**Kick-off: printed below-knee leg**

Clinics that fit amputees after wars and earthquakes need an artificial leg that can be made to one person's measurements, near where that person lives. We will build a passive, 3D-printed below-knee leg in recycled plastic, about 150 a year, starting with a right leg.

**The wearer**
- Weight 80 kg. Knee joint line 509 mm above the floor.
- The stump ends about 125 mm below that line. Girth is 265 mm at 4 cm above its end and 315 mm at the joint line.
- The foot fills a size 26 cm shoe and is at most 75 mm wide.

**Loads**
- Each step peaks at 1,230 N. Proof load is 3,098 N.
- Following ISO 10328, the load runs along the shank, through the heel (70 mm behind the shank's axis, leaning 15 degrees) and through the forefoot (135 mm ahead, leaning 20 degrees). Add an upright load on the forefoot.
- 50 N m of twist without slipping.
- The cyclic test comes before anyone wears it.

**Use**
- At most 2 kg.
- A calf-like outline within 130 mm in depth and width at any height, with the mechanical parts hidden from the side.
- The wearer sits with the knee at 90 degrees, and takes the leg off without tools.
- Under a step the foot should give about 10 mm at the heel and 15 mm at the forefoot.
- Rain and sweat must drain out.

**Fitting**
- With the leg assembled, a prosthetist tilts it at least 8 degrees fore, aft and to each side, and sets toe-out from 0 to 12 degrees, using hand keys.
- Taking the foot off must not lose the setting.
- Clinics must be able to replace structural parts from the common modular prosthetic range.

**The maker** is a small printing and machining workshop. Its filament printer ends at 250 mm, and it prints no polyurethane.

## Design

## What the forefoot does to the shank

The upright forefoot load governs. It gives 3,098 N × 0.135 m = 418 N m all the way up the shank. The leaning lines pass closer to the ankle, 152 mm up:

- Forefoot: 3,098 × cos 20° × 0.0797 m = 232 N m.
- Heel: 3,098 × cos 15° × 0.0293 m = 88 N m.

A step is 40 % of the proof load, or 166 N m on the upright line.

Height is the second limit. The stump ends about 384 mm above the floor, so foot, alignment joint, shank and the means of holding the leg on must all fit below that.

## Four choices that set the layout

| Question | Options | Decision |
|---|---|---|
| What carries the load? | Printed calf, or metal tube with a printed cover | Tube. An 88 × 74 mm oval calf with a 4 mm wall would see only about 23 MPa in bending, but its length and angle are fixed once printed. |
| Where does the leg tilt? | Under the socket, or at the ankle | Ankle. A socket that fills its cover can't tilt inside it; at the ankle, tube, socket and cover tilt together. |
| How does the foot join the metal? | Bolted face, or long stem with a bolt | Stem. On a 30 mm post a bolt would need 418 / 0.015 = 27.9 kN, or 127 MPa under an M10 washer. The plastic takes 48. |
| What holds the leg on? | Strap above the knee, or liner with a locking pin | Pin. One button frees it. Lock and socket floor take 32 mm of height, which is available. |

The stack from the floor is: foot to 152 mm, tube from 186 to 338, wedge plate to 347, then socket floor and lock. The tube is the common 30 mm size, the socket joint has four M6 holes on a 36 mm square, and the ankle uses the standard inverted pyramid. Those three faces let clinics replace the tube, the clamp at the ankle and the lock.

## A foot that has to be strong before it is soft

The foot is a braced frame: a crowned keel, an arched sole, a curved heel strut and a 10 mm central rib. It measures about 260 × 68 mm. An elliptical pillar, 42 × 32 mm, joins keel and sole around the steel stem.

The stem runs 114 mm down. Taken as rigid and 13 mm wide, it presses on the plastic with 6 × 418,000 / (13 × 114²) = 15 MPa. At half that length it would be 59 MPa, over the plastic's 48. Filled epoxy in a 0.25 mm gap takes up the print's scatter and removes play. I estimate 40 MPa locally at the stem's tip.

The price is stiffness. I expect about 1 mm of give at the heel and 3.5 mm at the forefoot in a step. Polyurethane would cushion more, but the shop can't print it. The wearer needs a shoe with a cushioned heel and a rocker sole.

Hollows under keel, arch and heel strut save weight.

## An ankle that tilts and then stays put

Stem, dome and pyramid are one piece of steel. The clamp above sits on the 22 mm radius dome, and four M8 set screws press on flanks that lean 14 degrees. Backing off one screw and advancing its opposite tilts the leg. Undoing two neighbours releases the foot and keeps the setting.

- **Screw force.** The lever about the dome's centre is 25.2 mm, so one screw takes 418 / 0.0252 = 16.6 kN. Over its 36.6 mm² stress area that is 454 MPa, hence hardened class 45H screws.
- **Pyramid neck.** It is 13.5 mm square. The screw acts 6.06 mm from its centre, so bending alone gives 16,600 × 6.06 / 414 = 243 MPa; with notch and preload I estimate 790, against about 930 for the steel.
- **Stem.** Where its flutes reach full width, 15 mm down, the section modulus is about 663 mm³. The full moment gives 630 MPa.
- **Travel.** The clamp's pocket is 27.8 mm square and stops the tilt at 10 degrees. Past 5 degrees, a longer M8 × 20 screw goes in.

## Tube, clamps and twist

The tube has a 2.5 mm wall: 418,000 / 1,372 + 3,098 / 216 = 319 MPa, against 503 for 7075-T6.

A slit collar grips each end, closed by one M5 screw. An ideal band at 5 kN and a friction of 0.21 would hold 0.21 × 2π × 5,000 × 0.015 = 99 N m. The collar's own stiffness and the fit take a large share, so I expect slip at 57 N m below and 60 above, with clean, dry faces. Behind each screw the lug is cut back to the collar's wall, so that more of the screw's force reaches the tube.

## Fitting the stump and the knee

The socket follows the stump, cut 4 % smaller in girth, with reliefs over bone and pads beside it. It leans forward 5 degrees, and its base is centred 17.5 mm behind the tube's axis. The upright load therefore puts 3,098 × 0.1525 = 472 N m on the base. The outside swells by 7 mm behind the lock, and a round groove leads the rear wall's pull into the 14 mm floor.

The lock's aluminium body is the backing plate for the four socket screws, which engage it by 11 mm. The brim ends 10 mm below the joint line and dips a further 10 and 7 mm at the hamstrings. The shell's rim follows it.

## Materials and how each piece is made

At 150 a year, each to one wearer's measurements, printing suits foot, socket and shell. The shell is 320 mm tall and the foot 260 mm long, both over the filament printer's limit, so they use reclaimed nylon powder. So does the socket, because filament layers would part under its moment.

| Piece | Material | Process | What it asks of the shape |
|---|---|---|---|
| Foot | PA12 | Powder print, on its side | Layers run along keel, strut and post |
| Socket | PA12 | Powder print, upright | Thick, rounded base, since the walls pull across the layers |
| Calf shell | PA12 | Powder print, upright | Slits and open ends let powder out |
| Foot adapter | 42CrMo4 steel, 34 HRC | Turned, milled, hardened, zinc-flake coated | Round stem and dome; R3 roots |
| Receiver clamp | 7075-T6 | Turned, milled | Bore and seat on one axis |
| Socket clamp | 7075-T6 | Milled | Collar square to the tube, top face square to the limb |
| Pylon | 7075-T6 tube | Sawn, faced, anodised | Square ends |

Bought: silicone liner, ratchet pin, shuttle lock with button, threaded insert, washers and screws. There are no cables or hoses.

## Building it and reaching the screws

1. Bed the adapter in the foot with epoxy and draw it home with the M10 bolt.
2. Fit insert, lock and button to the socket, then the socket clamp. Its front screw goes in through the collar's bore, so it must precede the tube.
3. Fit tube and receiver clamp, and pinch both collars.
4. Push the shell up from below and fix it with one M4 screw.
5. Set the foot's pyramid in the receiver and run in the set screws from under the shell's hem.

Slots in the shell admit the key to both pinch screws.

## Verdict against the brief

- **80 kg wearer, 1,230 N step, 3,098 N proof load:** missed by estimate, and to be tested once mended. The upright case leaves no margin in two places. I estimate 47 MPa at the socket's groove, where the print takes 42 to 48, and 490 to 520 MPa at the pinch screws' seats, where the alloy takes 503. I also expect small spots to yield in compression, at the collars' slit ends, the rear set screw's hole and the socket's button hole; before the cyclic test, work out whether repeated steps would crack the parts there, and add material where they would. If the socket breaks, the wearer falls: its wall behind the groove and both clamps' lugs under the screw heads must be thickened until the estimates lie at least a tenth below 42 and 503 MPa. How thick they must be has still to be worked out: it adds mass and may cost grip on the tube, and the shell must still slide up over the socket.
- **Cyclic life:** to be tested before any wear.
- **50 N m twist:** to be tested; expected slip is 57 N m at the weaker clamp. That holds for dry faces and the lugs as drawn; rain runs down the tube, so the test must be done wet too, and on the thickened lugs.
- **Mass, 2 kg:** estimated at 1.5 to 1.7 kg; to be weighed.
- **Outline, 130 mm:** met, at most 116 mm deep and 112 mm wide at any height.
- **Mechanical parts hidden from the side:** met for the tube by the shell's inner sleeve; missed at the ankle, where 27 mm of metal shows below the hem so that its screws stay reachable, and on the outer side, where button, pinch screws and shell screw show through their openings. A removable soft cuff, open below for the drain, must cover the ankle, and plugs the screws. How the cuff closes round the ankle, and how the plugs hold in a 1.5 mm wall, has still to be worked out. Will the buyer let the button show, so that it stays in reach?
- **Shoe and 75 mm width:** met, 260 × 68 mm.
- **Tilt, 8 degrees:** met, 10 degrees, with the longer screws past 5.
- **Toe-out, 0 to 12 degrees:** met; the key slot serves 0 to 14.
- **Setting kept when the foot comes off:** met.
- **Give of 10 and 15 mm:** missed, at about 1 and 3.5 mm. Will the buyer accept that with a cushioned shoe, or pay for a bought flexible foot with the same pyramid, with tube and shell redrawn to its height and a new outlet for the water, since its dome has no groove?
- **Knee at 90 degrees:** to be tested. The shell's rim dips at the hamstrings with the brim, from 499 mm to 489 on the inner side and 492 on the outer. A level rim would stand 10 and 7 mm higher there and dig into the tendons.
- **Off without tools:** met, by a 2 mm press on the button.
- **Drainage:** met; water runs past the pin, down the tube and out by a groove in the dome.
- **Modular parts:** met for the tube, the receiver clamp and the lock; missed for the foot adapter and the wedge plate, which are made for this leg. The adapter is bonded into the foot, so will the buyer accept a spare foot with its adapter, and a spare plate, with every leg?
- **150 a year:** to be confirmed against the shop's hours; no piece made here needs a mould.

Two trade-offs remain. There is no second tilting joint under the socket, so a larger change of socket angle takes a new wedge plate and shell. A stouter stump also needs a wider shell.

The model below doesn't have the thicker socket and clamps, the cuff and the plugs yet. These, the sums on cracking at the spots that yield, and the buyer's answers hold up its release.

design.py (build123d, millimetres) builds the pieces and their assembly, and ends with product, the parts list, where each made piece names the folder of its shop programs. Its other words: bodies: what moves as one, the first standing still; joins: how the copies of a body hold; joints: a tree, each at 0 in the pose drawn; after: joints that move first; holds_by: the pair that keeps a setting, or hand, or load; lifts_off: kept on by its weight, or free to be pulled out; order: each copy with the way it comes from, and how far; show: about six seconds of the product at work; comes_out: pulls right out; limbs: a latch, tab or flap that bends as part of its piece; carries: the load of its use; yearly: how many are made in a year; spec: the ratings, loads, sizes and flows of such a product; aside: pushed off its place meanwhile; drives: what moves each axis; tools: tool points with their payload. Part 1 of 2:

FILE: design.py
"""Passive below-knee prosthesis, right leg: printed foot, socket and calf shell on a 30 mm modular pylon. It has no drive and no electrics."""

from itertools import accumulate, pairwise
from math import copysign, cos, dist, exp, hypot, radians, sin, sqrt, tan

from build123d import *


# Rating: the wearer in kg, the peak of a step and the proof load in N
WEARER_KG, STEP_LOAD, PROOF_LOAD = 80, 1230, 3098
FOREFOOT_X, FOREFOOT_ANGLE, HEEL_X, HEEL_ANGLE = -135, 20, 70, 15  # where the proof load meets the sole, and how it leans (ISO 10328)

# Foot: origin on the floor under the post, toe toward -x
# In reclaimed PA12 powder, since the shop prints no polyurethane, which would cushion more, and PETG is too weak at the neck
POST, POST_R, POST_TOP, POST_BLEND = 30, 3, 152, 6
POST_ROOT = (76, 100)  # where it starts inside the keel, front and rear
PLAN_LOW = [(-178, 0), (-176, 15), (-170, 27), (-157, 32), (-130, 33.5), (-90, 34), (-40, 34), (10, 34), (45, 34), (66, 33.5), (77, 27.5), (82, 14), (84, 0)]  # half outline at the floor: x, y
PLAN_HIGH = [(-170, 0), (-168, 12), (-162, 21), (-150, 25), (-127, 27), (-95, 28), (-60, 28), (-25, 26), (0, 23), (16, 19), (25.5, 14), (31, 7.5), (32.5, 0)]  # and at the top of the post
BLANK_HALF, BLANK_LOW = 36, -2
KEEL = [(-190, 10, 2), (-160, 16, 5), (-130, 23, 8), (-100, 34, 11), (-70, 50.5, 13), (-40, 72, 14.5), (-10, 97, 15.5), (20, 126, 14), (50, 160, 10)]  # x, height of the ridge, fall to the sides
RIDGE_ROUND, TOE_SLOPE = 0.1, 0.17  # share of the half width over which the ridge is rounded; rise of the toe's tip
TOE_SPRING = [(-185, 4), (-160, 1), (-135, 0)]  # this and the next five are side profiles: x, z
ARCH = [(-85, 0), (-52, 5.5), (-20, 12), (7, 7.5), (36, 0)]
KEEL_UNDER = [(-108, 11), (-74, 25), (-51, 39), (-30, 54), (0, 76.5)]
STRUT_FRONT = [(-1, 64), (0, 50), (5, 33), (19, 14)]
SOLE_TOP = [(-3, 21), (-20, 23.5), (-41, 20), (-63, 14), (-85, 11)]
HEEL_HOLLOW = [(90, 20), (72, 13), (55, 10.5), (38, 13), (22, 23), (13, 38), (10.5, 55), (11, 72), (15.5, 86), (26, 103), (42, 124), (56, 142)]
WINDOW_TOP_R, WINDOW_TIP_R = 6, 2
KEEL_EDGE, FOOT_EDGE = 3.5, 2.5
RIB, RIB_R, RIB_BLEND = 10, 4, 4
RIB_EDGE = [(74, 9), (32, 86), (28, 113)]  # its free rear edge, which curves up into the lip: x, z
RIB_ROOT = [(7, 88), (5, 48), (12, 27), (30, 9)]  # where it ends inside strut and sole
# Hollows under keel, arch and heel strut lighten the foot: x, z of the chord, half width, rise
KEEL_SCOOP = [(-99, 12.5, 10, 1.5), (-86, 17, 25, 15), (-73, 24, 28, 17), (-60, 31, 29, 18), (-47, 40, 29, 18), (-34, 49, 28, 19), (-21, 57, 12, 2)]
ARCH_SCOOP = [(-100, -2, 12, 1), (-83, -2, 29, 7), (-66, 0, 30, 8), (-49, 4, 31, 9), (-32, 8, 30, 8), (-15, 10, 12, 1)]
STRUT_SCOOP = [(8, -1, 14, 4), (16, -1, 28, 17), (24, -1, 28, 15), (32, -1, 27, 10), (40, -1, 24, 6), (48, -2, 12, 1)]
TOE_ROOT, KEEL_FLEX = (-116, 0, 15), 1  # the toe bends here, by so many degrees under a step

# The adapter's tapered stem runs down the post into a pillar between keel and sole; two flats take the twist
STEM_TOP_D, STEM_TIP_D, STEM_END, STEM_FLATS, STEM_BLEND = 21, 16, 38, 13, 3
FLUTE_W, FLUTE_WEB, FLUTE_ENDS = 10, 4, (15, 87)  # a flute in each flat lightens it and keys it; from the shoulder to the centres of its ends
CROWN, CROWN_L = 1, 6  # its end tapers faster, so that its edge doesn't dig in
BEDDING = 0.25  # it is bedded in filled epoxy, which takes up the print's scatter, cushions its tip and leaves no play
PILLAR_X, PILLAR_L, PILLAR_W, PILLAR_BLEND = 3, 42, 32, 3
PILLAR_SIDE = [(-20, 18), (7, 12.5), (20, 9), (7, 40), (7, 80), (-20, 80)]  # it ends inside sole, strut and keel: x, z

# Foot bolt M10 x 20, from below; the stem ends short of the ledge, so that the bolt draws the post against the adapter's shoulder
BOLT_D, BOLT_L, BOLT_PITCH, BOLT_HOLE, BOLT_WELL, BOLT_SEAT, LEDGE = 10, 20, 1.5, 11, 21, 31, 6
BOLT_THREAD, BOLT_CORE, CORE_L = 14, BOLT_D - BOLT_PITCH, 18
WASHER_D, WASHER_BORE, WASHER_T, WAVE_T = 20, 10.5, 2, 0.5

# Modular pyramid joint: heights from the centre of the dome, which lies so low that the set screws and their key pass under the shell's hem
PIVOT_Z, DOME_R, DOME_FLAT, FLANGE_D, FLANGE_LOW = POST_TOP, 22, 16.5, 41, 6.5
PYRAMID, PYRAMID_TOP, PYRAMID_BLANK, FLANK, ROOT_Z, ROOT_R, ROOT_W = 18, 29, 24, 14, 17.5, 3, 10
TILT = 10
OUTLET_Y, OUTLET_END = 12.5, 8  # a groove in the dome's outer side lets out what drains down the pylon: its floor, and the centre of its end
SEAT_LOW, RECEIVER_D, RECEIVER_LOW_D, RECEIVER_TOP, TUBE_STOP = 11.5, 50, 43, 36, 34
POCKET_R, POCKET_TOP, WEB_HOLE = 5.5, 31, 20
SET_D, SET_L, SET_PITCH, SET_Z, SET_BACK = 8, 16, 1.25, 24, 5.25
POCKET = round(2 * (PYRAMID / 2 * cos(radians(TILT)) + PYRAMID_TOP * sin(radians(TILT))), 1)  # its walls stop the tilt
SET_TIP = PYRAMID / 2 - (PYRAMID_TOP - SET_Z) * tan(radians(FLANK))
CONE_TOP = SEAT_LOW + (RECEIVER_D - RECEIVER_LOW_D) / 2 / tan(radians(FLANK))
ROOT_X = PYRAMID / 2 - (PYRAMID_TOP - ROOT_Z) * tan(radians(FLANK))
SEAT_R, SEAT_HIGH = sqrt(DOME_R**2 - SEAT_LOW**2), sqrt(DOME_R**2 - (WEB_HOLE / 2) ** 2)
FLAT_R, DOME_LOW = sqrt(DOME_R**2 - DOME_FLAT**2), sqrt(DOME_R**2 - (FLANGE_D / 2) ** 2)
SET_TURNS, DIAGONALS = range(0, 360, 90), range(45, 360, 90)

# Standard prosthetic pylon, precision drawn to 30 h9, and its slit collars
TUBE_D, TUBE_WALL, LEAD_IN = 30, 2.5, 0.5
BORE = TUBE_D + 0.04  # a close sliding fit, which the pinch screw can take up
COLLAR_D, COLLAR_L, COLLAR_BLEND, LUG_W, LUG_BLEND = 36, 30, 3, 16, 5.5
PINCH_D, PINCH_L, PINCH_PITCH, PINCH_HOLE, PINCH_SPOT = 5, 16, 0.8, 5.5, 9
PINCH_X, PINCH_IN = 19.5, 7.5
SLIT, SAW_D, SAW_X, SAW_IN = 1.5, 32, 29.5, 12.5
RELIEF_D, RELIEF_IN = 8, 22  # the slit ends in this hole, so that the collar closes and doesn't crack
WAIST_X, WAIST_IN, WAIST_L, WAIST_R = 17, 21, 12, 5.5  # behind the screw the lug is cut back to the collar's wall, so that the screw's force reaches the tube
TOE_OUT, SLIT_TURN = 7, 180  # both slits face forward, and both screws outward

# The limb's axis: socket, liner, pin and lock share it. It leans forward, and leaves the socket's base behind the pylon
SOCKET_X, SOCKET_Z, FLEXION = 17.5, 347, 5

# Standard four-hole face, M6 on a 36 mm square, on a wedge plate that takes up that lean and offset
HOLES, HOLES_TURN = 36, 45  # the square stands on a corner, so that the front screw goes in through the collar's bore
PLATE_T, PLATE_R, PLATE_NOSE = 9, 9, (16, 10)  # thickness on the limb's axis, corner radius, centre of a front corner
PIN_ROOM_D, PIN_ROOM_H, DRAIN_D, DRAIN_X = 14, 3, 10, -7  # room under the liner's pin, which drains into the pylon
CSK_D, CSK_L, CSK_PITCH, CSK_HOLE, CSK_HEAD, CSK_WELL, CSK_GRIP = 6, 30, 1, 6.6, 13.44, 14, 5
HOLES_R = HOLES / sqrt(2)
PLATE_X = -SOCKET_X - PLATE_T * tan(radians(FLEXION))  # where the limb's axis leaves its underside; the clamp's +x is forward
PLATE_CORNERS = [PLATE_NOSE, (PLATE_X, HOLES_R), (PLATE_X - HOLES_R, 0), (PLATE_X, -HOLES_R), (PLATE_NOSE[0], -PLATE_NOSE[1])]

# Total-surface-bearing socket, drawn to the wearer's stump, in PA12 like the foot
KNEE_Z, BRIM_Z = 509, 499  # the knee's joint line stands over the brim and over the shell's rim, so that the knee bends freely
HAMSTRINGS = [(-140, 10, 20), (140, 7, 20)]  # the brim dips under these tendons: turn from the shin toward the outer side, depth, spread in degrees
FLARE, FLARE_H, BRIM_R = 1.5, 7, (2, 1)  # it rolls outward, and is rounded inside and outside
RELIEFS = [  # turn, distance under the joint line, depth (a pad is negative), spread in degrees and in mm
    (0, 42, 1, 16, 20),  # tuberosity and crest of the tibia
    (-48, 36, -2.5, 20, 22),  # flare of the tibia
    (48, 40, -2, 18, 22),  # muscle beside it
    (115, 24, 1, 20, 12),  # head of the fibula
    (180, 36, -3, 30, 16),  # top of the calf; above it the rear wall falls away from the hollow of the knee
]
STUMP_END, STUMP_LOW, STUMP_TOP = 38, 78, 163  # from here on, heights run along the limb's axis from the socket's base
STUMP_GIRTHS, REDUCTION = (265, 315), 0.04  # 4 cm above its end and at the joint line; the socket is cut this much smaller
STUMP_FULLNESS, GIRTH_PER_R = (2, 2.2), 6.35  # round at the shin, full behind; its end is round
SOCKET_WALL, LINER_T = (4, 3.5), (3, 2)  # at those two girths
SOCKET_FLOOR, FLOOR_HOLE, POCKET_BLEND = 14, 25, 2
GROOVE_R, GROOVE_DEEP, GROOVE_H = 5, 4, 16  # a round groove behind the lock leads the rear wall's pull into the floor, clear of the lock's edge
SOCKET_BASE = [  # outside: height, radius, fullness of front and rear
    (0, 34, (1.65, 1.45)),
    (8, 34.3, (1.75, 1.6)),
    (16, 35, (1.9, 1.9)),
    (27, 35.3, (1.8, 1.85)),
    (38, 37.3, (1.85, 1.85)),
    (49, 41.3, (1.95, 2)),
    (59, 44.3, (2, 2.1)),
    (69, 46.1, (2, 2.17)),
]
BUTTRESSES = [(180, 139, 7, 40, 18), (10, 133, 2, 35, 12)]  # the outside swells behind and before the lock, where the walking moment passes; columns as the reliefs'
BOWL_TURNS, STUMP_ROWS, LINER_FLAT_R = (0, 28, 46, 62, 77), 13, 21

# Four-hole shuttle lock in the socket's floor; the socket screws go into it, so that it is their backing plate
LOCK, LOCK_R, LOCK_H, LOCK_THREAD, DISH_D, DISH_H = 48, 8, 18, 13, 46, 5
FUNNEL_D, FUNNEL_H = 16, 2.5  # leads the pin's tip into its hole
LATCH_W, LATCH_NECK, LATCH_T, LATCH_Z, LATCH_HALF, LATCH_PLAY = 14, 9, 6, 7, 14, 0.2
LATCH_TRAVEL, LATCH_BITE, LATCH_LIP = 2, 0.9, 1.4
BUTTON_D, BUTTON_T, BUTTON_Y, BUTTON_STEM, BUTTON_HOLE, BUTTON_SCREW, BUTTON_PITCH, BUTTON_THREAD = 12, 2, 43, 5.5, 6.5, 4, 0.7, 8
PIN_D, PIN_CORE, PIN_HOLE, PIN_SCREW, PIN_PITCH, PIN_THREAD = 7.5, 5.5, 8, 10, 1.5, 8
TEETH, TOOTH_STEP, TOOTH_H = 7, 3.5, 1.8
DISH_Z = LOCK_H - DISH_H

# Calf shell: heights from the floor, x along the shank's own fore-and-aft line
# One piece in reclaimed PA12 powder, since the filament printer ends at 250 mm
SHELL_WALL, SLEEVE_WALL = 1.5, 1
SHIN_FULLNESS, SHELL_REACH = 2.2, 80
CALF = [  # z, front, rear, half width, x of the widest line, fullness of the rear (2 is an ellipse)
    (179, -32, 56, 37, 9, 2.3),
    (200, -32, 56, 37, 10, 2.3),
    (220, -32, 57, 37, 11, 2.25),
    (260, -32, 64, 39.5, 16, 2.2),
    (300, -32.5, 73, 43, 22, 2.2),
    (340, -34, 79.5, 46, 25, 2.2),
    (380, -35.5, 80.5, 48, 23, 2.2),
    (420, -39.5, 76, 50.5, 17, 2.2),
    (460, -46, 68, 53, 10, 2.2),
    (480, -49.3, 64, 54.5, 6.5, 2.2),
    (500, -52.5, 60, 56, 3, 2.2),
]
SLIT_SKEW = 10
# Above the lower third of the slits the sleeve swells round the socket and its plate, and closes the view through them
SLEEVE = [  # z, x of the widest line, depth behind it, half width
    (229, 0, 33, 44),
    (249, 0, 33.5, 46),
    (269, 0, 34, 47.5),
    (289, 0, 34.5, 49),
    (309, 2.5, 36, 49),
    (329, 8, 40, 47.5),
    (349, 12, 43, 48),
    (369, 12, 43, 48),
    (389, 11.5, 45.5, 48.5),
    (409, 10.5, 49, 50),
    (429, 9.5, 50.5, 51.5),
    (449, 7.5, 52.5, 53.5),
    (469, 6, 54, 55),
    (486, 4.3, 56.1, 56.7),  # ends under the rim's lowest dip
]
SLEEVE_WINDOW, WINDOW_R = [(10, 333), (20, 353), (25, 392), (41, 452), (41, 476)], 5  # behind the socket the sleeve is open, which leaves room for its buttress and its plate; half outline: y, z
SLIT_FRONT = [(20, 236), (22.5, 280), (24, 340), (26, 392), (26, 430), (24, 462), (20.5, 485)]  # x, z
SLIT_REAR = [(31.5, 264), (42.5, 298), (49, 342), (49.5, 392), (45, 425), (34, 456)]
BEAD_LINE = [(44, 174), (36.5, 185), (36, 198), (44, 221), (55.5, 240), (68, 251)]  # the fine bead that arches over the heel: x, z
BEAD_FORK = [(38, 206.5), (32, 196), (27, 189), (22.5, 183), (16, 176)]  # and its fainter branch, which runs forward to the hem
BEAD_W, BEAD_H, FORK_W, FORK_H, RIM_R = 1.2, 1, 0.8, 0.5, 1
SCREW_ROOM_D, BULKHEAD_T, PRINT_PLAY = 60.5, 3, 0.3  # the shell passes a set screw that stands out at full tilt
FINGER_HOLE, KEY_SLOT = 18, (13, 7)  # on the outer side, for the lock's button and for the pinch screws at 0 to 14 degrees of toe-out

# One M4 screw holds the shell on the socket
FIX_D, FIX_L, FIX_HEAD, FIX_HEAD_H, FIX_HOLE, FIX_WELL = 4, 10, 7.6, 2.2, 4.5, 8.5
FIX_TURN, FIX_R, FIX_Z, FIX_GRIP, FIX_PAD, FIX_BOSS = 108, 36, 5, 3, 9.5, 13
INSERT_D, INSERT_L = 5, 8

PYLON_Z, PLATE_Z = PIVOT_Z + TUBE_STOP, SOCKET_Z - PLATE_T
PYLON_L = PLATE_Z - PYLON_Z
ANKLE = Pos(0, 0, PIVOT_Z)
SHANK = Rot(0, 0, TOE_OUT)  # the foot is turned out against the socket
LIMB = Pos(SOCKET_X, 0, SOCKET_Z) * Rot(0, -FLEXION, 0)  # this and the next are places in the shank
PLATE = Pos(0, 0, PLATE_Z) * Rot(0, 0, SLIT_TURN)
PLATE_FACE = PLATE.inverse() * LIMB * Rot(0, 0, SLIT_TURN)  # the socket's base, as the clamp has it
RECEIVER, SOCKET_CLAMP, SOCKET = ANKLE * Rot(0, 0, SLIT_TURN), SHANK * PLATE, SHANK * LIMB
PINCH_PLACES = [clamp * Pos(PINCH_X, -LUG_W / 2, z) * Rot(90, 0, 0) for clamp, z in ((RECEIVER, TUBE_STOP + COLLAR_L - PINCH_IN), (SOCKET_CLAMP, PINCH_IN - COLLAR_L))]
LOCK_SEAT = Pos(0, 0, SOCKET_FLOOR) * Rot(0, 0, HOLES_TURN)  # this and the next three are places in the socket
SCREW_SEATS = [Rot(0, 0, HOLES_TURN + turn) * Pos(HOLES_R, 0, -CSK_GRIP) * Rot(180, 0, 0) for turn in DIAGONALS]
FIX = Rot(0, 0, FIX_TURN) * Pos(FIX_R, 0, FIX_Z) * Rot(0, 90, 0)  # on its pad; z points outward
BUTTON = LOCK_SEAT * Pos(0, 0, LATCH_Z) * Rot(-90, 0, 0)  # on its axis; z points outward
ON_BASE = (Align.CENTER, Align.CENTER, Align.MIN)


def curve(points, pace):
    """A spline that reaches each point at the given pace, so that sections match in a loft; one value more closes it."""
    return Edge.make_spline([Vector(p) for p in points], periodic=len(pace) > len(points), parameters=list(pace))


def mirrored(half):
    return [*half, *[(x, -y) for x, y in half[-2:0:-1]]]


def border(part, faces):
    """The edges that these faces share with the rest of the part."""
    others = [e for f in part.faces() if f not in faces for e in f.edges()]
    return [e for f in faces for e in f.edges() if e in others]


def face_near(part, *point):
    return part.faces().sort_by(lambda f: f.distance_to(point))[0]


def stem(play=0.0):
    """The adapter's stem, hanging from z = 0: a cone with two flats, blended into its shoulder; with play, the foot's pocket for it."""
    tip = STEM_END - POST_TOP
    with BuildPart() as flats:
        with BuildSketch(Plane.YZ) as side:
            Polygon(*[(way * y, z) for way in (1, -1) for y, z in ((POST, STEM_BLEND), (POST, 0), (STEM_FLATS / 2 + play, 0), (STEM_FLATS / 2 + play, 2 * tip))[::way]], align=None)
            fillet(side.vertices().filter_by_position(Axis.Y, 0, 0).filter_by_position(Axis.X, -POST / 2, POST / 2), STEM_BLEND)
        extrude(amount=POST, both=True)
    with BuildPart() as cone:
        with BuildSketch(Plane.XZ) as section:
            r, end = STEM_TIP_D / 2 + play, tip - bool(play) * (STEM_END - BOLT_SEAT - LEDGE)
            Polygon((0, STEM_BLEND), (POST, STEM_BLEND), (POST, 0), (STEM_TOP_D / 2 + play, 0), (r, tip + CROWN_L), (r - CROWN, end), (0, end), align=None)
            fillet(section.vertices().filter_by_position(Axis.Y, 0, 0).sort_by(Axis.X)[0], STEM_BLEND)
        revolve(axis=Axis.Z)
        add(flats.part, mode=Mode.INTERSECT)
        split(bisect_by=Plane.XY, keep=Keep.BOTTOM)
    return cone.part


def scoop(rows):
    """A smooth hollow along the foot, arched in section."""
    with BuildPart() as hollow:
        for x, z, half, rise in rows:
            with BuildSketch(Plane.YZ.offset(x)):
                with BuildLine():
                    add(arch := curve([(-half, z), (0, z + rise), (half, z)], range(3)))
                    Line(arch @ 1, arch @ 0)
                make_face()
        loft()
    return hollow.part


def make_foot():
    side = Plane.XZ.offset(BLANK_HALF)
    pace = [0, *accumulate(dist(a, b) for a, b in pairwise([*mirrored(PLAN_LOW), PLAN_LOW[0]]))]
    with BuildPart() as over_keel:
        for x, ridge, fall in KEEL:
            with BuildSketch(Plane.YZ.offset(x)):
                with BuildLine():
                    across = (-1, -0.6, -0.3, -0.12, 0, 0.12, 0.3, 0.6, 1)
                    add(roof := curve([(BLANK_HALF * f, ridge - fall * (hypot(f, RIDGE_ROUND) - RIDGE_ROUND) / (1 - RIDGE_ROUND)) for f in across], across))
                    Polyline(roof @ 1, (BLANK_HALF, ridge + POST_TOP), (-BLANK_HALF, ridge + POST_TOP), roof @ 0)
                make_face()
        loft()
    with BuildPart() as rib:
        with BuildSketch(Plane.XZ.offset(RIB / 2)):
            with BuildLine():
                straight = Line(*RIB_EDGE[:2])
                TangentArc(*RIB_EDGE[1:], tangent=straight % 1)
                Polyline(RIB_EDGE[-1], *RIB_ROOT, RIB_EDGE[0])
            make_face()
        extrude(amount=-RIB)
        fillet(rib.edges().filter_by(Plane.XZ).group_by(SortBy.LENGTH)[-1], RIB_R)
    with BuildPart() as post:
        with BuildSketch(Plane.XZ.offset(POST / 2)):
            Polygon((-POST / 2, POST_ROOT[0]), (POST / 2, POST_ROOT[1]), (POST / 2, POST_TOP), (-POST / 2, POST_TOP), align=None)
        extrude(amount=-POST)
        fillet(post.edges().filter_by(Axis.Z), POST_R)
    with BuildPart() as pillar:
        with BuildSketch(side):
            Polygon(*PILLAR_SIDE, align=None)
        extrude(amount=-2 * BLANK_HALF)
        with BuildSketch(Plane((PILLAR_X, 0, 0))):
            Ellipse(PILLAR_L / 2, PILLAR_W / 2)
        extrude(amount=POST_TOP, mode=Mode.INTERSECT)
    with BuildPart() as foot:
        # Tapered blank, crowned keel
        for z, half in ((BLANK_LOW, PLAN_LOW), (POST_TOP, PLAN_HIGH)):
            with BuildSketch(Plane.XY.offset(z)):
                with BuildLine():
                    add(curve(mirrored(half), pace))
                make_face()
        loft(ruled=True)
        add(over_keel.part, mode=Mode.SUBTRACT)
        # Tread, heel hollow and side window
        with BuildSketch(side):
            with BuildLine():
                Spline(*TOE_SPRING, tangents=[(1, -TOE_SLOPE), (1, 0)])
                Line(TOE_SPRING[-1], ARCH[0])
                Spline(*ARCH, tangents=[(1, 0), (1, 0)])
                Polyline(ARCH[-1], (HEEL_HOLLOW[0][0], 0), (HEEL_HOLLOW[0][0], -10), (TOE_SPRING[0][0], -10), TOE_SPRING[0])
            make_face()
            with BuildLine():
                Spline(*HEEL_HOLLOW)
                Polyline(HEEL_HOLLOW[-1], (HEEL_HOLLOW[0][0], HEEL_HOLLOW[-1][1]), HEEL_HOLLOW[0])
            make_face()
        extrude(amount=-2 * BLANK_HALF, mode=Mode.SUBTRACT)
        with BuildSketch(side) as window:
            with BuildLine():
                Spline(*KEEL_UNDER)
                Spline(KEEL_UNDER[-1], *STRUT_FRONT)
                Spline(STRUT_FRONT[-1], *SOLE_TOP, KEEL_UNDER[0])
            make_face()
            fillet(window.vertices().sort_by(Axis.Y)[-1], WINDOW_TOP_R)
            fillet(window.vertices().sort_by(Axis.Y)[:2], WINDOW_TIP_R)
        extrude(amount=-2 * BLANK_HALF, mode=Mode.SUBTRACT)
        keel_rim = border(foot, [face_near(foot, KEEL[4][0], 0, KEEL[4][1])])
        other_rims = [e for e in border(foot, [face_near(foot, PLAN_LOW[0][0], 0, 6)]) if e not in keel_rim]
        fillet(other_rims, FOOT_EDGE)
        fillet(border(foot, [face_near(foot, KEEL[4][0], 0, KEEL[4][1])]), KEEL_EDGE)
        # Heel rib
        add(rib.part)
        hollow = face_near(foot, HEEL_HOLLOW[3][0], 15, HEEL_HOLLOW[3][1])
        fillet(hollow.inner_wires()[0].edges(), RIB_BLEND)
        # Post and pillar, with the pocket for the adapter's stem and the foot bolt's well
        add(post.part)
        fillet(face_near(foot, KEEL[4][0], 0, KEEL[4][1]).inner_wires()[0].edges(), POST_BLEND)
        add(pillar.part)
        fillet(border(foot, [face_near(foot, PILLAR_X - PILLAR_L / 2, 0, STEM_END)]), PILLAR_BLEND)
        with Locations((0, 0, POST_TOP + BEDDING)):
            add(stem(BEDDING), mode=Mode.SUBTRACT)
        fillet(face_near(foot, 0, 0, BOLT_SEAT + LEDGE).edges(), CROWN)
        for d, length in ((BOLT_WELL, BOLT_SEAT), (BOLT_HOLE, STEM_END)):
            Cylinder(d / 2, length, align=ON_BASE, mode=Mode.SUBTRACT)
        add([scoop(rows) for rows in (KEEL_SCOOP, ARCH_SCOOP, STRUT_SCOOP)], mode=Mode.SUBTRACT)
    return foot.part


def outline(z, front, rear, half, widest, fullness, swells=()):
    """A section of the leg; fullness is that of its front and of its rear, and each swell moves the socket's outline by turn and height."""
    points = []
    for turn in range(0, 360, 15):
        c, s = cos(radians(turn)), sin(radians(turn))
        depth, power = (widest - front, 2 / fullness[0]) if c > 0 else (rear - widest, 2 / fullness[1])
        more = sum(swell(turn, (LIMB * Pos(-depth * c, 0, z)).position.Z) for swell in swells)
        points.append((widest - (depth + more) * copysign(abs(c) ** power, c), (half + more) * copysign(abs(s) ** power, s)))
    return points


def lofted(rows, swells=()):
    with BuildPart() as body:
        for row in rows:
            with BuildSketch(Plane.XY.offset(row[0])):
                with BuildLine():
                    add(curve(outline(*row, swells), range(25)))
                make_face()
        loft()
    return body.part


def calf_body(inset=0.0):
    """The calf as one smooth solid; with its skin moved in by inset, it runs past both ends."""
    past = {CALF[0][0]: -bool(inset), CALF[-1][0]: bool(inset)}
    return lofted([(z + past.get(z, 0), front + inset, rear - inset, half - inset, widest, (SHIN_FULLNESS, full)) for z, front, rear, half, widest, full in CALF])


def shin_side(inset=0.0):
    """All that lies before the sleeve, the curved wall that parts the pylon from the calf; with an inset, it runs past both its ends."""
    past = {SLEEVE[0][0]: -bool(inset), SLEEVE[-1][0]: bool(inset)}
    with BuildPart() as shin:
        for z, x, depth, half in SLEEVE:
            with BuildSketch(Plane((x, 0, z + past.get(z, 0))).rotated((0, 0, SLIT_SKEW))):
                with BuildLine():
                    rear = outline(z, -depth, depth - inset, half - inset, 0, STUMP_FULLNESS)[6:19]
                    add(arc := curve(rear, range(len(rear))))
                    Polyline(arc @ 1, (-SHELL_REACH, -SHELL_REACH), (-SHELL_REACH, SHELL_REACH), arc @ 0)
                make_face()
        loft()
    return shin.part


def plate_outline(play=0.0):
    with BuildSketch() as plate:
        Polygon(*PLATE_CORNERS, align=None)
        offset(amount=PLATE_R + play)
    return plate.sketch


def bead(line, width, height):
    """A slice of the calf along this line, which stands out of its skin on both sides."""
    with BuildPart() as ridge:
        with BuildSketch(Plane.XZ.offset(SHELL_REACH)):
            with BuildLine():
                Spline(*line)
            trace(line_width=width)
        extrude(amount=-2 * SHELL_REACH)
        add(calf_body(-height), mode=Mode.INTERSECT)
        split(bisect_by=Plane.XY.offset(CALF[0][0]))
    return ridge.part


def make_calf_shell():
    """A thin cover with a slit on each side; behind the slits an inner sleeve closes in pylon and socket."""
    room = calf_body(SHELL_WALL)
    with BuildPart() as calf_room:
        add(room)
        with BuildSketch(Plane.XZ.rotated((0, 0, SLIT_SKEW)).offset(SHELL_REACH)):
            with BuildLine():
                Spline(*SLIT_FRONT)
                Spline(SLIT_FRONT[0], *SLIT_REAR, SLIT_FRONT[-1])
            make_face()
        extrude(amount=-2 * SHELL_REACH)
        add(shin_side(), mode=Mode.SUBTRACT)
    with BuildPart() as window:
        with BuildSketch(Plane.YZ) as opening:
            Polygon(*SLEEVE_WINDOW, *[(-y, z) for y, z in SLEEVE_WINDOW[::-1]], align=None)
            fillet(opening.vertices(), WINDOW_R)
        extrude(amount=SHELL_REACH)
        add(room, mode=Mode.INTERSECT)
    with BuildPart() as bulkhead:  # stops under the socket and is keyed by the four-hole plate's corners
        with BuildSketch(Plane(LIMB)):
            Circle(SHELL_REACH)
        extrude(amount=-BULKHEAD_T)
        with BuildSketch(Plane(PLATE)):
            add(plate_outline(PRINT_PLAY))
            Circle(SCREW_ROOM_D / 2)
        extrude(amount=2 * PLATE_T, mode=Mode.SUBTRACT)
        chamfer(bulkhead.faces().filter_by(Plane(LIMB)).sort_by(Axis.Z)[-1].inner_wires()[0].edges(), LEAD_IN)
        with Locations(LIMB * FIX):
            Cylinder(FIX_BOSS / 2, FIX_BOSS, align=ON_BASE)
    with BuildPart() as shin_room:
        add(room)
        add(shin_side(SLEEVE_WALL), mode=Mode.INTERSECT)
        add(bulkhead.part, mode=Mode.SUBTRACT)
    with BuildPart() as shell:
        add(calf_body())
        add(LIMB * over_brim(), mode=Mode.SUBTRACT)  # the rim follows the socket's brim, clear of the hamstrings
        fillet(shell.edges().sort_by(SortBy.LENGTH)[-1], RIM_R)
        add(bead(BEAD_LINE, BEAD_W, BEAD_H))
        add(bead(BEAD_FORK, FORK_W, FORK_H))
        add(calf_room.part, mode=Mode.SUBTRACT)
        add(shin_room.part, mode=Mode.SUBTRACT)
        add(window.part, mode=Mode.SUBTRACT)
        # Openings on the outer side
        for place, d in ((BUTTON, FINGER_HOLE), (FIX, FIX_HOLE), (FIX * Pos(0, 0, FIX_GRIP), FIX_WELL)):
            with Locations(LIMB * place):
                Cylinder(d / 2, SHELL_REACH, align=ON_BASE, mode=Mode.SUBTRACT)
        with BuildSketch(*[Plane(SHANK.inverse() * pinch) for pinch in PINCH_PLACES]):
            SlotOverall(*KEY_SLOT)
        extrude(amount=SHELL_REACH, mode=Mode.SUBTRACT)
    return shell.part


def make_foot_adapter():
    """Stem, square shank, dome and inverted pyramid in one piece; origin at the centre of the dome, in the face that stands on the post."""
    with BuildPart() as side:  # one side of the shank, and one flank of the pyramid with its rounded root
        with BuildSketch(Plane.XZ) as cuts:
            with Locations((POST / 2, FLANGE_LOW)):
                Rectangle(POST, POST, align=(Align.MIN, Align.MAX))
            fillet(cuts.vertices().group_by(Axis.Y)[-1].sort_by(Axis.X)[0], STEM_BLEND)
            with Locations(Location((ROOT_X, ROOT_Z), -FLANK)):
                Rectangle(ROOT_W, PYRAMID, align=Align.MIN)
            fillet(cuts.vertices().filter_by_position(Axis.Y, DOME_LOW, ROOT_Z + ROOT_R), ROOT_R)
        extrude(amount=FLANGE_D, both=True)
    with BuildPart() as flute:
        with BuildSketch(Plane.XZ.offset(FLUTE_WEB / 2)):
            SlotCenterPoint((0, -sum(FLUTE_ENDS) / 2), (0, -FLUTE_ENDS[0]), FLUTE_W)
        extrude(amount=STEM_FLATS)
        fillet(flute.edges().group_by(Axis.Y)[-1], ROOT_R)
    with BuildPart() as outlet:
        with BuildSketch(Plane.XZ.offset(-OUTLET_Y)):
            SlotCenterPoint((0, PYRAMID_TOP), (0, OUTLET_END), ROOT_W)
        extrude(amount=-DOME_R)
        fillet(outlet.edges().group_by(Axis.Y)[0], ROOT_R)
    with BuildPart() as adapter:
        with BuildSketch(Plane.XZ):
            with BuildLine():
                r = PYRAMID_BLANK / 2
                dome = RadiusArc((FLANGE_D / 2, DOME_LOW), (FLAT_R, DOME_FLAT), -DOME_R)
                Polyline(dome @ 1, (r, DOME_FLAT), (r, PYRAMID_TOP - LEAD_IN), (r - LEAD_IN, PYRAMID_TOP), (0, PYRAMID_TOP), (0, 0), (FLANGE_D / 2, 0), dome @ 0)
            make_face()
        revolve(axis=Axis.Z)
        with PolarLocations(0, len(SET_TURNS)):
            add(side.part, mode=Mode.SUBTRACT)
        add(stem())
        add([flute.part, flute.part.rotate(Axis.Z, 180), outlet.part], mode=Mode.SUBTRACT)
        with Locations((0, 0, STEM_END - PIVOT_Z)):  # M10 for the foot bolt
            Cylinder(BOLT_D / 2, BOLT_THREAD, align=ON_BASE, mode=Mode.SUBTRACT)
            Cylinder(BOLT_CORE / 2, CORE_L, align=ON_BASE, mode=Mode.SUBTRACT)
    return adapter.part


def collar(length):
    """A slit tube clamp, its mouth at z = 0 and its bore toward +z, with the lug for its pinch screw on the +x side; its root ends in a blend."""
    with BuildPart() as part:
        with BuildSketch() as outline:
            Rectangle(RECEIVER_D, LUG_W, align=(Align.MIN, Align.CENTER))
            Circle(RECEIVER_D / 2, mode=Mode.INTERSECT)
            Circle(COLLAR_D / 2)
            fillet(outline.vertices().group_by(Axis.X)[-2], LUG_BLEND)
            Circle(BORE / 2, mode=Mode.SUBTRACT)
        extrude(amount=length)
        with BuildSketch(Plane.XY.offset(length)):
            Circle(RECEIVER_D)
        extrude(amount=COLLAR_BLEND)
        fillet(face_near(part, 0, RECEIVER_D / 2, length).inner_wires()[0].edges(), COLLAR_BLEND)
        with BuildSketch():
            Circle(RECEIVER_D / 2)
        extrude(amount=length, mode=Mode.INTERSECT)
        chamfer(part.faces().sort_by(Axis.Z)[0].inner_wires()[0].edges(), LEAD_IN)
        with BuildSketch(Plane.XZ.offset(SLIT / 2)):
            with Locations((SAW_X, 0)):
                SlotCenterToCenter(2 * SAW_IN, SAW_D, rotation=90)
        extrude(amount=-SLIT, mode=Mode.SUBTRACT)
        with BuildSketch(Plane.YZ):
            with Locations((0, RELIEF_IN)):
                Circle(RELIEF_D / 2)
        extrude(amount=RECEIVER_D, mode=Mode.SUBTRACT)
        with BuildSketch(Plane.XZ):
            with Locations((WAIST_X, WAIST_IN)):
                RectangleRounded(LUG_W, WAIST_L, WAIST_R, align=(Align.MIN, Align.CENTER))
        extrude(amount=LUG_W, both=True, mode=Mode.SUBTRACT)
    return part.part


def pinch_hole(z):
    """Spot face, clearance hole and thread of a pinch screw at that height."""
    with BuildPart() as hole:
        for y, d, depth in ((-LUG_W / 2, PINCH_SPOT, LUG_W), (0, PINCH_HOLE, LUG_W), (0, PINCH_D, -LUG_W)):
            with BuildSketch(Plane.XZ.offset(-y)):
                with Locations((PINCH_X, z)):
                    Circle(d / 2)
            extrude(amount=depth)
    return hole.part


def set_screw_place(turn):
    """The outer end of a set screw; z points outward along it."""
    return Rot(0, 0, turn) * Pos(SET_TIP, 0, SET_Z) * Rot(0, 90 + FLANK, 0) * Pos(0, 0, SET_L)


def make_receiver_clamp():
    """Pyramid receiver under a tube clamp; origin at the centre of its hollow seat."""
    mouth = TUBE_STOP + COLLAR_L
    with BuildPart() as receiver:
        with BuildSketch(Plane.XZ):
            with BuildLine():
                seat = RadiusArc((SEAT_R, SEAT_LOW), (WEB_HOLE / 2, SEAT_HIGH), -DOME_R)
                Polyline(seat @ 1, (WEB_HOLE / 2, TUBE_STOP), (BORE / 2, TUBE_STOP), (BORE / 2, RECEIVER_TOP), (RECEIVER_D / 2, RECEIVER_TOP), (RECEIVER_D / 2, CONE_TOP), (RECEIVER_LOW_D / 2, SEAT_LOW), seat @ 0)
            make_face()
        revolve(axis=Axis.Z)
        with Locations(Pos(0, 0, mouth) * Rot(180, 0, 0)):
            add(collar(mouth - RECEIVER_TOP))
        add(pinch_hole(mouth - PINCH_IN), mode=Mode.SUBTRACT)
        with BuildSketch():
            RectangleRounded(POCKET, POCKET, POCKET_R)
        extrude(amount=POCKET_TOP, mode=Mode.SUBTRACT)
        with Locations(*[set_screw_place(turn) for turn in SET_TURNS]):
            Cylinder(SET_D / 2, 2 * SET_L, mode=Mode.SUBTRACT)
    return receiver.part


def make_pylon():
    with BuildPart() as pylon:
        with BuildSketch():
            Circle(TUBE_D / 2)
            Circle(TUBE_D / 2 - TUBE_WALL, mode=Mode.SUBTRACT)
        extrude(amount=PYLON_L)
        chamfer(pylon.edges().filter_by(GeomType.CIRCLE).group_by(SortBy.RADIUS)[-1], LEAD_IN)
    return pylon.part


def make_socket_clamp():
    """Offset four-hole plate on a tube clamp, its face square to the limb's axis; origin in the middle of the pylon's stop."""
    with BuildPart() as clamp:
        with BuildSketch():
            add(plate_outline())
            with Locations((DRAIN_X, 0)):
                Circle(DRAIN_D / 2, mode=Mode.SUBTRACT)
        extrude(amount=2 * PLATE_T)
        split(bisect_by=Plane(PLATE_FACE), keep=Keep.BOTTOM)
        with Locations(PLATE_FACE):
            Hole(PIN_ROOM_D / 2, PIN_ROOM_H)
        with Locations(*[PLATE_FACE * seat for seat in SCREW_SEATS]):
            CounterSinkHole(CSK_HOLE / 2, CSK_HEAD / 2, counter_sink_angle=90)
            Cylinder(CSK_WELL / 2, PLATE_T, align=ON_BASE, mode=Mode.SUBTRACT)
        with Locations((0, 0, -COLLAR_L)):
            add(collar(COLLAR_L))
        add(pinch_hole(PINCH_IN - COLLAR_L), mode=Mode.SUBTRACT)
    return clamp.part


def bell(distance, spread):
    return exp(-((distance / spread) ** 2))


def apart(turn, other):
    return (turn - other + 180) % 360 - 180


def trim_line(turn):
    """The brim's height over the floor."""
    return BRIM_Z - sum(deep * bell(apart(turn, at), wide) for at, deep, wide in HAMSTRINGS)


def flare(turn, z):
    return FLARE * bell(z - trim_line(turn) - FLARE_H, FLARE_H) / bell(FLARE_H, FLARE_H)


def relief(turn, z, rows=RELIEFS):
    return sum(deep * bell(apart(turn, at), wide) * bell(KNEE_Z - under - z, high) for at, under, deep, wide, high in rows)


def buttress(turn, z):
    return relief(turn, z, BUTTRESSES)


def along_stump(pair, z):
    return pair[0] + (pair[1] - pair[0]) * (z - STUMP_LOW) / (STUMP_TOP - STUMP_LOW)


def stump_radius(z, *layers):
    """From the stump's girth at a height, under these layers."""
    return along_stump(STUMP_GIRTHS, z) * (1 - REDUCTION) / GIRTH_PER_R + sum(along_stump(layer, z) for layer in layers)


def limb_body(end, layers, swells):
    """A solid about the limb's axis: the rows of its end, and above them the stump under these layers."""
    heights = [STUMP_LOW + (STUMP_TOP - STUMP_LOW) * k / (STUMP_ROWS - 1) for k in range(STUMP_ROWS)]
    rows = [*end, *[(z, stump_radius(z, *layers), STUMP_FULLNESS) for z in heights]]
    return lofted([(z, -r, r, r, 0, fullness) for z, r, fullness in rows], swells)


def stump_body(end, flat, layers, swells):
    """The stump under these layers; its end rounds off to a circular flat on its own axis."""
    bowl = []
    for turn in map(radians, BOWL_TURNS):
        z = STUMP_LOW - (STUMP_LOW - end) * cos(turn)
        bowl.append((z, flat + (stump_radius(z, *layers) - flat) * sin(turn), [full - (full - 2) * cos(turn) for full in STUMP_FULLNESS]))
    return limb_body(bowl, layers, swells)


def liner_body(*swells):
    return stump_body(SOCKET_FLOOR + LOCK_H, DISH_D / 2 + LEAD_IN, [LINER_T], swells)


def over_brim():
    """All that lies over the trim line."""
    x = SOCKET_X - (BRIM_Z - SOCKET_Z) * tan(radians(FLEXION))
    turns = range(0, 360, 10)
    rings = [curve([(x - r * cos(radians(turn)), r * sin(radians(turn)), trim_line(turn)) for turn in turns], range(len(turns) + 1)) for r in (LOCK / 2, SHELL_REACH)]
    return LIMB.inverse() * Solid.extrude(Face.make_surface_from_curves(*rings), (0, 0, SHELL_REACH))


def make_socket():
    """A closed cup shaped to the stump, on a base that houses the lock; origin in the middle of that base, z along the limb's axis."""
    with BuildPart() as socket:
        add(limb_body(SOCKET_BASE, [LINER_T, SOCKET_WALL], [relief, flare, buttress]))
        add(liner_body(relief, flare), mode=Mode.SUBTRACT)
        add(over_brim(), mode=Mode.SUBTRACT)
        fillet(socket.edges().sort_by(SortBy.LENGTH)[-2], BRIM_R[0])
        fillet(socket.edges().sort_by(SortBy.LENGTH)[-1], BRIM_R[1])
        with BuildSketch(Plane(LOCK_SEAT)):  # the lock drops in from above
            RectangleRounded(LOCK + 2 * PRINT_PLAY, LOCK + 2 * PRINT_PLAY, LOCK_R + PRINT_PLAY)
        pocket = extrude(amount=STUMP_LOW - SOCKET_FLOOR, mode=Mode.PRIVATE)
        add(pocket.fillet(POCKET_BLEND, pocket.edges().group_by(Axis.Z)[0]), mode=Mode.SUBTRACT)
        with BuildSketch(Plane(Pos(GROOVE_DEEP / sqrt(2), 0, 0) * LOCK_SEAT)):
            RectangleRounded(LOCK + GROOVE_DEEP, LOCK + GROOVE_DEEP, LOCK_R + GROOVE_DEEP)
        groove = extrude(amount=GROOVE_H, mode=Mode.PRIVATE)
        add(groove.fillet(GROOVE_R, groove.edges().filter_by(Plane.XY)), mode=Mode.SUBTRACT)
        with BuildSketch():
            Circle(FLOOR_HOLE / 2)
            with PolarLocations(HOLES_R, len(DIAGONALS), HOLES_TURN + DIAGONALS[0]):
                Circle(CSK_HOLE / 2)
        extrude(amount=SOCKET_FLOOR + POCKET_BLEND, mode=Mode.SUBTRACT)
        with Locations(BUTTON):
            Cylinder(BUTTON_HOLE / 2, SHELL_REACH, align=ON_BASE, mode=Mode.SUBTRACT)
        with Locations(FIX * Rot(180, 0, 0)):
            Cylinder(FIX_PAD / 2, INSERT_L, align=ON_BASE)
            Cylinder(INSERT_D / 2, INSERT_L + 1, align=ON_BASE, mode=Mode.SUBTRACT)
    return socket.part


def dish():
    """The hollow in the lock's top, in which the liner's end sits; origin under the lock."""
    with BuildPart() as cap:
        with BuildSketch(Plane.XZ):
            with BuildLine():
                arc = TangentArc((PIN_SCREW, DISH_Z), (DISH_D / 2, LOCK_H), tangent=(1, 0))
                Polyline(arc @ 1, (0, LOCK_H), (0, DISH_Z), arc @ 0)
            make_face()
        revolve(axis=Axis.Z)
    return cap.part


def make_liner():
    """Origin as the socket's; its round end holds the umbrella that the pin screws into, on the limb's axis."""
    with BuildPart() as liner:
        add(liner_body(relief))
        add(stump_body(STUMP_END, LINER_FLAT_R, [], [relief]), mode=Mode.SUBTRACT)
        split(bisect_by=Plane(LIMB.inverse() * Pos(0, 0, BRIM_Z)), keep=Keep.BOTTOM)
        with Locations(LOCK_SEAT):
            add(dish())
        with Locations(LOCK_SEAT * Pos(0, 0, DISH_Z)):
            Cylinder(PIN_SCREW / 2, PIN_THREAD + 1, align=ON_BASE, mode=Mode.SUBTRACT)
    return liner.part


def make_liner_pin():
    """A ratchet pin; origin under the lock, whose latch stands over its second tooth."""
    r, core = PIN_D / 2, PIN_CORE / 2
    first = LATCH_Z + LATCH_T / 2 - LATCH_LIP - LATCH_PLAY / 2 + TOOTH_STEP
    teeth = [corner for k in range(TEETH) for corner in ((core, first - k * TOOTH_STEP), (r, first - k * TOOTH_STEP), (core, first - k * TOOTH_STEP - TOOTH_H))]
    with BuildPart() as pin:
        with BuildSketch(Plane.XZ):
            Polygon((0, teeth[-1][1]), *teeth[:0:-1], (r, DISH_Z), (PIN_SCREW / 2, DISH_Z), (PIN_SCREW / 2, DISH_Z + PIN_THREAD), (0, DISH_Z + PIN_THREAD), align=None)
        revolve(axis=Axis.Z)
    return pin.part


def latch_bar(play=0.0, travel=0.0):
    with BuildPart() as bar:
        with BuildSketch(Plane.XY.offset(LATCH_Z)):
            with Locations((0, -travel / 2)):
                Rectangle(LATCH_W + play, 2 * LATCH_HALF + travel)
            Rectangle(LATCH_NECK + play, LOCK / 2, align=(Align.CENTER, Align.MIN))
        extrude(amount=(LATCH_T + play) / 2, both=True)
    return bar.part


def make_lock_body():
    with BuildPart() as body:
        with BuildSketch():
            RectangleRounded(LOCK, LOCK, LOCK_R)
            Circle(PIN_HOLE / 2, mode=Mode.SUBTRACT)
        extrude(amount=LOCK_H)
        chamfer(body.faces().sort_by(Axis.Z)[0].outer_wire().edges(), POCKET_BLEND / 2)
        add([dish(), latch_bar(LATCH_PLAY, LATCH_TRAVEL)], mode=Mode.SUBTRACT)
        with Locations((0, 0, DISH_Z - FUNNEL_H)):
            Cone(PIN_HOLE / 2, FUNNEL_D / 2, FUNNEL_H, align=ON_BASE, mode=Mode.SUBTRACT)
        with GridLocations(HOLES, HOLES, 2, 2):
            Cylinder(CSK_D / 2, LOCK_THREAD, align=ON_BASE, mode=Mode.SUBTRACT)
    return body.part


def make_lock_latch():
    """The lock's sprung slide: its lip stands over a tooth of the pin until the button pushes it aside."""
    with BuildPart() as latch:
        add(latch_bar())
        for near, top in ((0, LATCH_Z + LATCH_T / 2 - LATCH_LIP), (LATCH_BITE + (PIN_HOLE - PIN_D) / 2, LOCK_H)):
            with BuildSketch():
                with Locations((0, (near + LATCH_TRAVEL) / 2)):
                    SlotCenterToCenter(LATCH_TRAVEL - near, PIN_HOLE, rotation=90)
            extrude(amount=top, mode=Mode.SUBTRACT)
        with BuildSketch(Plane.XZ.offset(-LOCK / 2)):
            with Locations((0, LATCH_Z)):
                Circle(BUTTON_SCREW / 2)
        extrude(amount=BUTTON_THREAD + 2, mode=Mode.SUBTRACT)
    return latch.part


def make_lock_button():
    """Origin on the pin's axis, z outward."""
    with BuildPart() as button:
        for z, d, length in ((LOCK / 2, BUTTON_SCREW, -BUTTON_THREAD), (LOCK / 2, BUTTON_STEM, BUTTON_Y - LOCK / 2), (BUTTON_Y, BUTTON_D, -BUTTON_T)):
            with BuildSketch(Plane.XY.offset(z)):
                Circle(d / 2)
            extrude(amount=length)
        fillet(button.edges().sort_by(Axis.Z)[-1], BUTTON_T / 2)
    return button.part


def screw(profile, key, key_top, key_depth):
    """A standard screw from its half section, with a hexagon socket."""
    with BuildPart() as part:
        with BuildSketch(Plane.XZ):
            Polygon(*profile, align=None)
        revolve(axis=Axis.Z)
        with BuildSketch(Plane.XY.offset(key_top)):
            RegularPolygon(key / 2, 6, major_radius=False)
        extrude(amount=-key_depth, mode=Mode.SUBTRACT)
    return part.part


def shank(d, length):
    return [(0, -length), (d / 2 - 0.6, -length), (d / 2, 0.6 - length)]


def cap_screw(d, length, head, key):
    return screw([*shank(d, length), (d / 2, 0), (head / 2, 0), (head / 2, 0.9 * d), (0.45 * head, d), (0, d)], key, d, 0.55 * d)


def make_foot_bolt():
    return cap_screw(BOLT_D, BOLT_L, 16, 8)


def make_pinch_screw():
    return cap_screw(PINCH_D, PINCH_L, 8.5, 4)


def make_set_screw():
    return screw([*shank(SET_D, SET_L), (SET_D / 2, 0), (0, 0)], 4, 0, 5)


def make_socket_screw():
    return screw([*shank(CSK_D, CSK_L), (CSK_D / 2, (CSK_D - CSK_HEAD) / 2), (CSK_HEAD / 2, 0), (0, 0)], 4, 0, 2.6)


def make_shell_screw():
    return screw([*shank(FIX_D, FIX_L), (FIX_D / 2, 0), (FIX_HEAD / 2, 0), (FIX_HEAD / 2, 0.2 * FIX_HEAD_H), (0.4 * FIX_HEAD, 0.65 * FIX_HEAD_H), (0.22 * FIX_HEAD, FIX_HEAD_H), (0, FIX_HEAD_H)], 2.5, FIX_HEAD_H, 1.3)


def make_shell_insert():
    with BuildPart() as insert:
        with BuildSketch():
            Circle(INSERT_D / 2)
            Circle(FIX_D / 2, mode=Mode.SUBTRACT)
        extrude(amount=-INSERT_L)
    return insert.part

def washer(thickness):
    with BuildPart() as ring:
        with BuildSketch():
            Circle(WASHER_D / 2)
            Circle(WASHER_BORE / 2, mode=Mode.SUBTRACT)
        extrude(amount=thickness)
    return ring.part


def make_bolt_washer():
    return washer(WASHER_T)


def make_lock_washer():
    return washer(WAVE_T)


SET_PLACES = [ANKLE * set_screw_place(turn) for turn in SET_TURNS]

if __name__ == "__main__":
    set_screw, pinch_screw, socket_screw = make_set_screw(), make_pinch_screw(), make_socket_screw()
    assembly = Compound(children=[
        make_foot(),  # Foot-1
        ANKLE * make_foot_adapter(),  # Foot adapter-1
        Pos(0, 0, BOLT_SEAT - WASHER_T) * make_bolt_washer(),  # Bolt washer-1
        Pos(0, 0, BOLT_SEAT - WASHER_T - WAVE_T) * make_lock_washer(),  # Lock washer-1
        Pos(0, 0, BOLT_SEAT - WASHER_T - WAVE_T) * Rot(180, 0, 0) * make_foot_bolt(),  # Foot bolt-1
        RECEIVER * make_receiver_clamp(),  # Receiver clamp-1
        *[place * set_screw for place in SET_PLACES],  # Set screw
        Pos(0, 0, PYLON_Z) * make_pylon(),  # Pylon-1
        *[place * pinch_screw for place in PINCH_PLACES],  # Pinch screw
        SOCKET_CLAMP * make_socket_clamp(),  # Socket clamp-1
        SOCKET * make_socket(),  # Socket-1
        *[SOCKET * seat * socket_screw for seat in SCREW_SEATS],  # Socket screw
        SOCKET * LOCK_SEAT * make_lock_body(),  # Lock body-1
        SOCKET * LOCK_SEAT * make_lock_latch(),  # Lock latch-1
        SOCKET * BUTTON * make_lock_button(),  # Lock button-1
        SOCKET * make_liner(),  # Liner-1
        SOCKET * LOCK_SEAT * make_liner_pin(),  # Liner pin-1
        SHANK * make_calf_shell(),  # Calf shell-1
        SOCKET * FIX * make_shell_insert(),  # Shell insert-1
        SOCKET * FIX * Pos(0, 0, FIX_GRIP) * make_shell_screw(),  # Shell screw-1
    ])


def outward(place, length=1):
    return list(place.z_axis.direction * length)


def thread(male, d, pitch, start, end):
    return {"male": male, "d": d, "pitch": pitch, "from": start, "to": end}


def ground_load(x, angle):
    """The proof load on the socket, along the line that meets the sole at x and leans by angle toward the shank."""
    lean, z = copysign(radians(angle), x), SOCKET_Z + SOCKET_FLOOR
    return {"on": "Socket-1", "newtons": PROOF_LOAD, "way": [sin(lean), 0, -cos(lean)], "at": [x - z * tan(lean), 0, z]}


UP, DOWN, UP_LIMB, DOWN_LIMB = [0, 0, 1], [0, 0, -1], outward(SOCKET), outward(SOCKET, -1)
SIDES = ["rear", "outer", "front", "inner"]
BACKED_OFF = round(360 * SET_BACK / SET_PITCH)
DOFFED = 170  # the liner's lift, until its pin is over the brim
BLUE, ORANGE, ANODISED = "#0a70d2 plastic", "#e04a1e plastic", "aluminium"
SHUTTLE_LOCK = "prosthetic four-hole shuttle lock, 100 kg, with its return spring"

product = {
    "name": "Printed below-knee prosthetic leg",
    "yearly": 150,
    "pieces": {
        "Foot": {"folder": "foot", "material": "PA12", "finish": ORANGE},
        "Calf shell": {"folder": "calf_shell", "material": "PA12", "finish": BLUE},
        "Socket": {"folder": "socket", "material": "PA12", "finish": BLUE},
        "Foot adapter": {"folder": "foot_adapter", "material": "alloy steel 42CrMo4", "finish": "zinc steel"},  # quenched, tempered tough to 34 HRC, zinc-flake coated
        "Receiver clamp": {"folder": "receiver_clamp", "material": "aluminium 7075-T6", "finish": ANODISED},
        "Socket clamp": {"folder": "socket_clamp", "material": "aluminium 7075-T6", "finish": ANODISED},
        "Pylon": {"folder": "pylon", "material": "aluminium 7075-T6", "finish": ANODISED},
        # The liner is rolled onto the stump and clings to it; worn, it runs on over the knee, but is drawn to the brim
        "Liner": {"bought": "prosthetic locking liner 3 mm, size 25, with M10 umbrella", "material": "silicone", "finish": "grey rubber",
                  "threads": [thread(False, PIN_SCREW, PIN_PITCH, [0, 0, SOCKET_FLOOR + DISH_Z], [0, 0, SOCKET_FLOOR + DISH_Z + PIN_THREAD + 1])]},
        "Liner pin": {"bought": "ratchet pin M10 for a shuttle lock", "material": "stainless steel 304", "finish": "stainless steel",
                      "threads": [thread(True, PIN_SCREW, PIN_PITCH, [0, 0, DISH_Z], [0, 0, DISH_Z + PIN_THREAD])]},
        "Lock body": {"bought": SHUTTLE_LOCK, "material": "aluminium 6061-T6", "finish": ANODISED,
                      "threads": [thread(False, CSK_D, CSK_PITCH, [x, y, 0], [x, y, LOCK_THREAD]) for x in (-HOLES / 2, HOLES / 2) for y in (-HOLES / 2, HOLES / 2)]},
        "Lock latch": {"bought": SHUTTLE_LOCK, "material": "stainless steel 420", "finish": "stainless steel",
                       "threads": [thread(False, BUTTON_SCREW, BUTTON_PITCH, [0, LOCK / 2, LATCH_Z], [0, LOCK / 2 - BUTTON_THREAD - 2, LATCH_Z])]},
        "Lock button": {"bought": "push button M4 for a shuttle lock", "material": "aluminium 6061-T6", "finish": ANODISED,
                        "threads": [thread(True, BUTTON_SCREW, BUTTON_PITCH, [0, 0, LOCK / 2], [0, 0, LOCK / 2 - BUTTON_THREAD])]},
        # Hardened steel, class 45H (ISO 898-5), zinc-flake coated; 15 N m, with threadlocker
        "Set screw": {"bought": f"ISO4026 M{SET_D}x{SET_L} 45H", "material": "alloy steel 42CrMo4", "finish": "zinc steel"},
        # Stainless A4-80, with threadlocker: pinch screws 6 N m, socket screws 5, foot bolt 6 (14 MPa under its washer), shell screw 0.5
        "Foot bolt": {"bought": f"ISO4762 M{BOLT_D}x{BOLT_L}", "finish": "stainless steel"},
        "Bolt washer": {"bought": f"ISO7089 M{BOLT_D}", "finish": "stainless steel"},
        "Lock washer": {"bought": f"DIN137 M{BOLT_D}", "finish": "stainless steel"},
        "Pinch screw": {"bought": f"ISO4762 M{PINCH_D}x{PINCH_L}", "finish": "stainless steel"},
        "Socket screw": {"bought": f"ISO10642 M{CSK_D}x{CSK_L}", "finish": "stainless steel"},
        "Shell screw": {"bought": f"ISO7380 M{FIX_D}x{FIX_L}", "finish": "stainless steel"},
        "Shell insert": {"bought": f"INSERT M{FIX_D}x{INSERT_L}", "finish": "brass"},
    },
    "bodies": {
        "foot": ["Foot-1", "Foot adapter-1", "Bolt washer-1", "Lock washer-1", "Foot bolt-1"],
        "receiver": ["Receiver clamp-1", "Pinch screw-1"],
        **{f"{side} screw": [f"Set screw-{k}"] for k, side in enumerate(SIDES, 1)},
        "pylon": ["Pylon-1"],
        "socket": ["Socket clamp-1", "Pinch screw-2", "Socket-1", *[f"Socket screw-{k}" for k in range(1, 5)], "Lock body-1", "Calf shell-1", "Shell insert-1", "Shell screw-1"],
        "latch": ["Lock latch-1", "Lock button-1"],
        "liner": ["Liner-1", "Liner pin-1"],
    },
    "joins": [["Foot adapter-1", "Foot-1", "glue"], ["Shell insert-1", "Socket-1", "press"]],
    # Ankle, toe-out and socket rotation are settings, made with the shell on and locked for walking; "lifts_off" is true only while their screws are loose
    "joints": [
        {"name": "ankle", "type": "ball", "on": "foot", "moves": "receiver", "at": [0, 0, PIVOT_Z], "axis": UP, "range": [-TILT, TILT],
         "after": {f"{side} screw": BACKED_OFF for side in SIDES}, "lifts_off": True, "holds_by": ["Set screw-1", "Foot adapter-1"]},
        # To lock a tilt, a screw also follows the pyramid in, by up to 3.8 mm, and past 5 degrees is changed for an M8 x 20; only backing off is listed
        *[{"name": f"{side} screw", "type": "screw", "on": "receiver", "moves": f"{side} screw", "at": list(place.position), "axis": outward(place), "pitch": SET_PITCH, "range": [0, BACKED_OFF]} for side, place in zip(SIDES, SET_PLACES)],
        {"name": "toe-out", "type": "hinge", "on": "receiver", "moves": "pylon", "at": [0, 0, PYLON_Z + COLLAR_L / 2], "axis": UP, "holds_by": ["Receiver clamp-1", "Pylon-1"]},
        {"name": "socket rotation", "type": "hinge", "on": "pylon", "moves": "socket", "at": [0, 0, PYLON_Z + PYLON_L - COLLAR_L / 2], "axis": UP, "lifts_off": True, "holds_by": ["Socket clamp-1", "Pylon-1"]},
        # The leg hangs on the liner's pin until the wearer presses the button
        {"name": "lock release", "type": "slide", "on": "socket", "moves": "latch", "at": list((SOCKET * BUTTON).position), "axis": outward(SOCKET * BUTTON, -1), "range": [0, LATCH_TRAVEL], "holds_by": ["Lock latch-1", "Lock body-1"]},
        {"name": "doffing", "type": "slide", "on": "socket", "moves": "liner", "at": list((SOCKET * LOCK_SEAT * Pos(0, 0, DISH_Z)).position), "axis": UP_LIMB, "range": [0, DOFFED],
         "after": {"lock release": LATCH_TRAVEL}, "comes_out": True, "holds_by": ["Lock latch-1", "Liner pin-1"]},
    ],
    "drives": [],  # passive: the wearer moves it
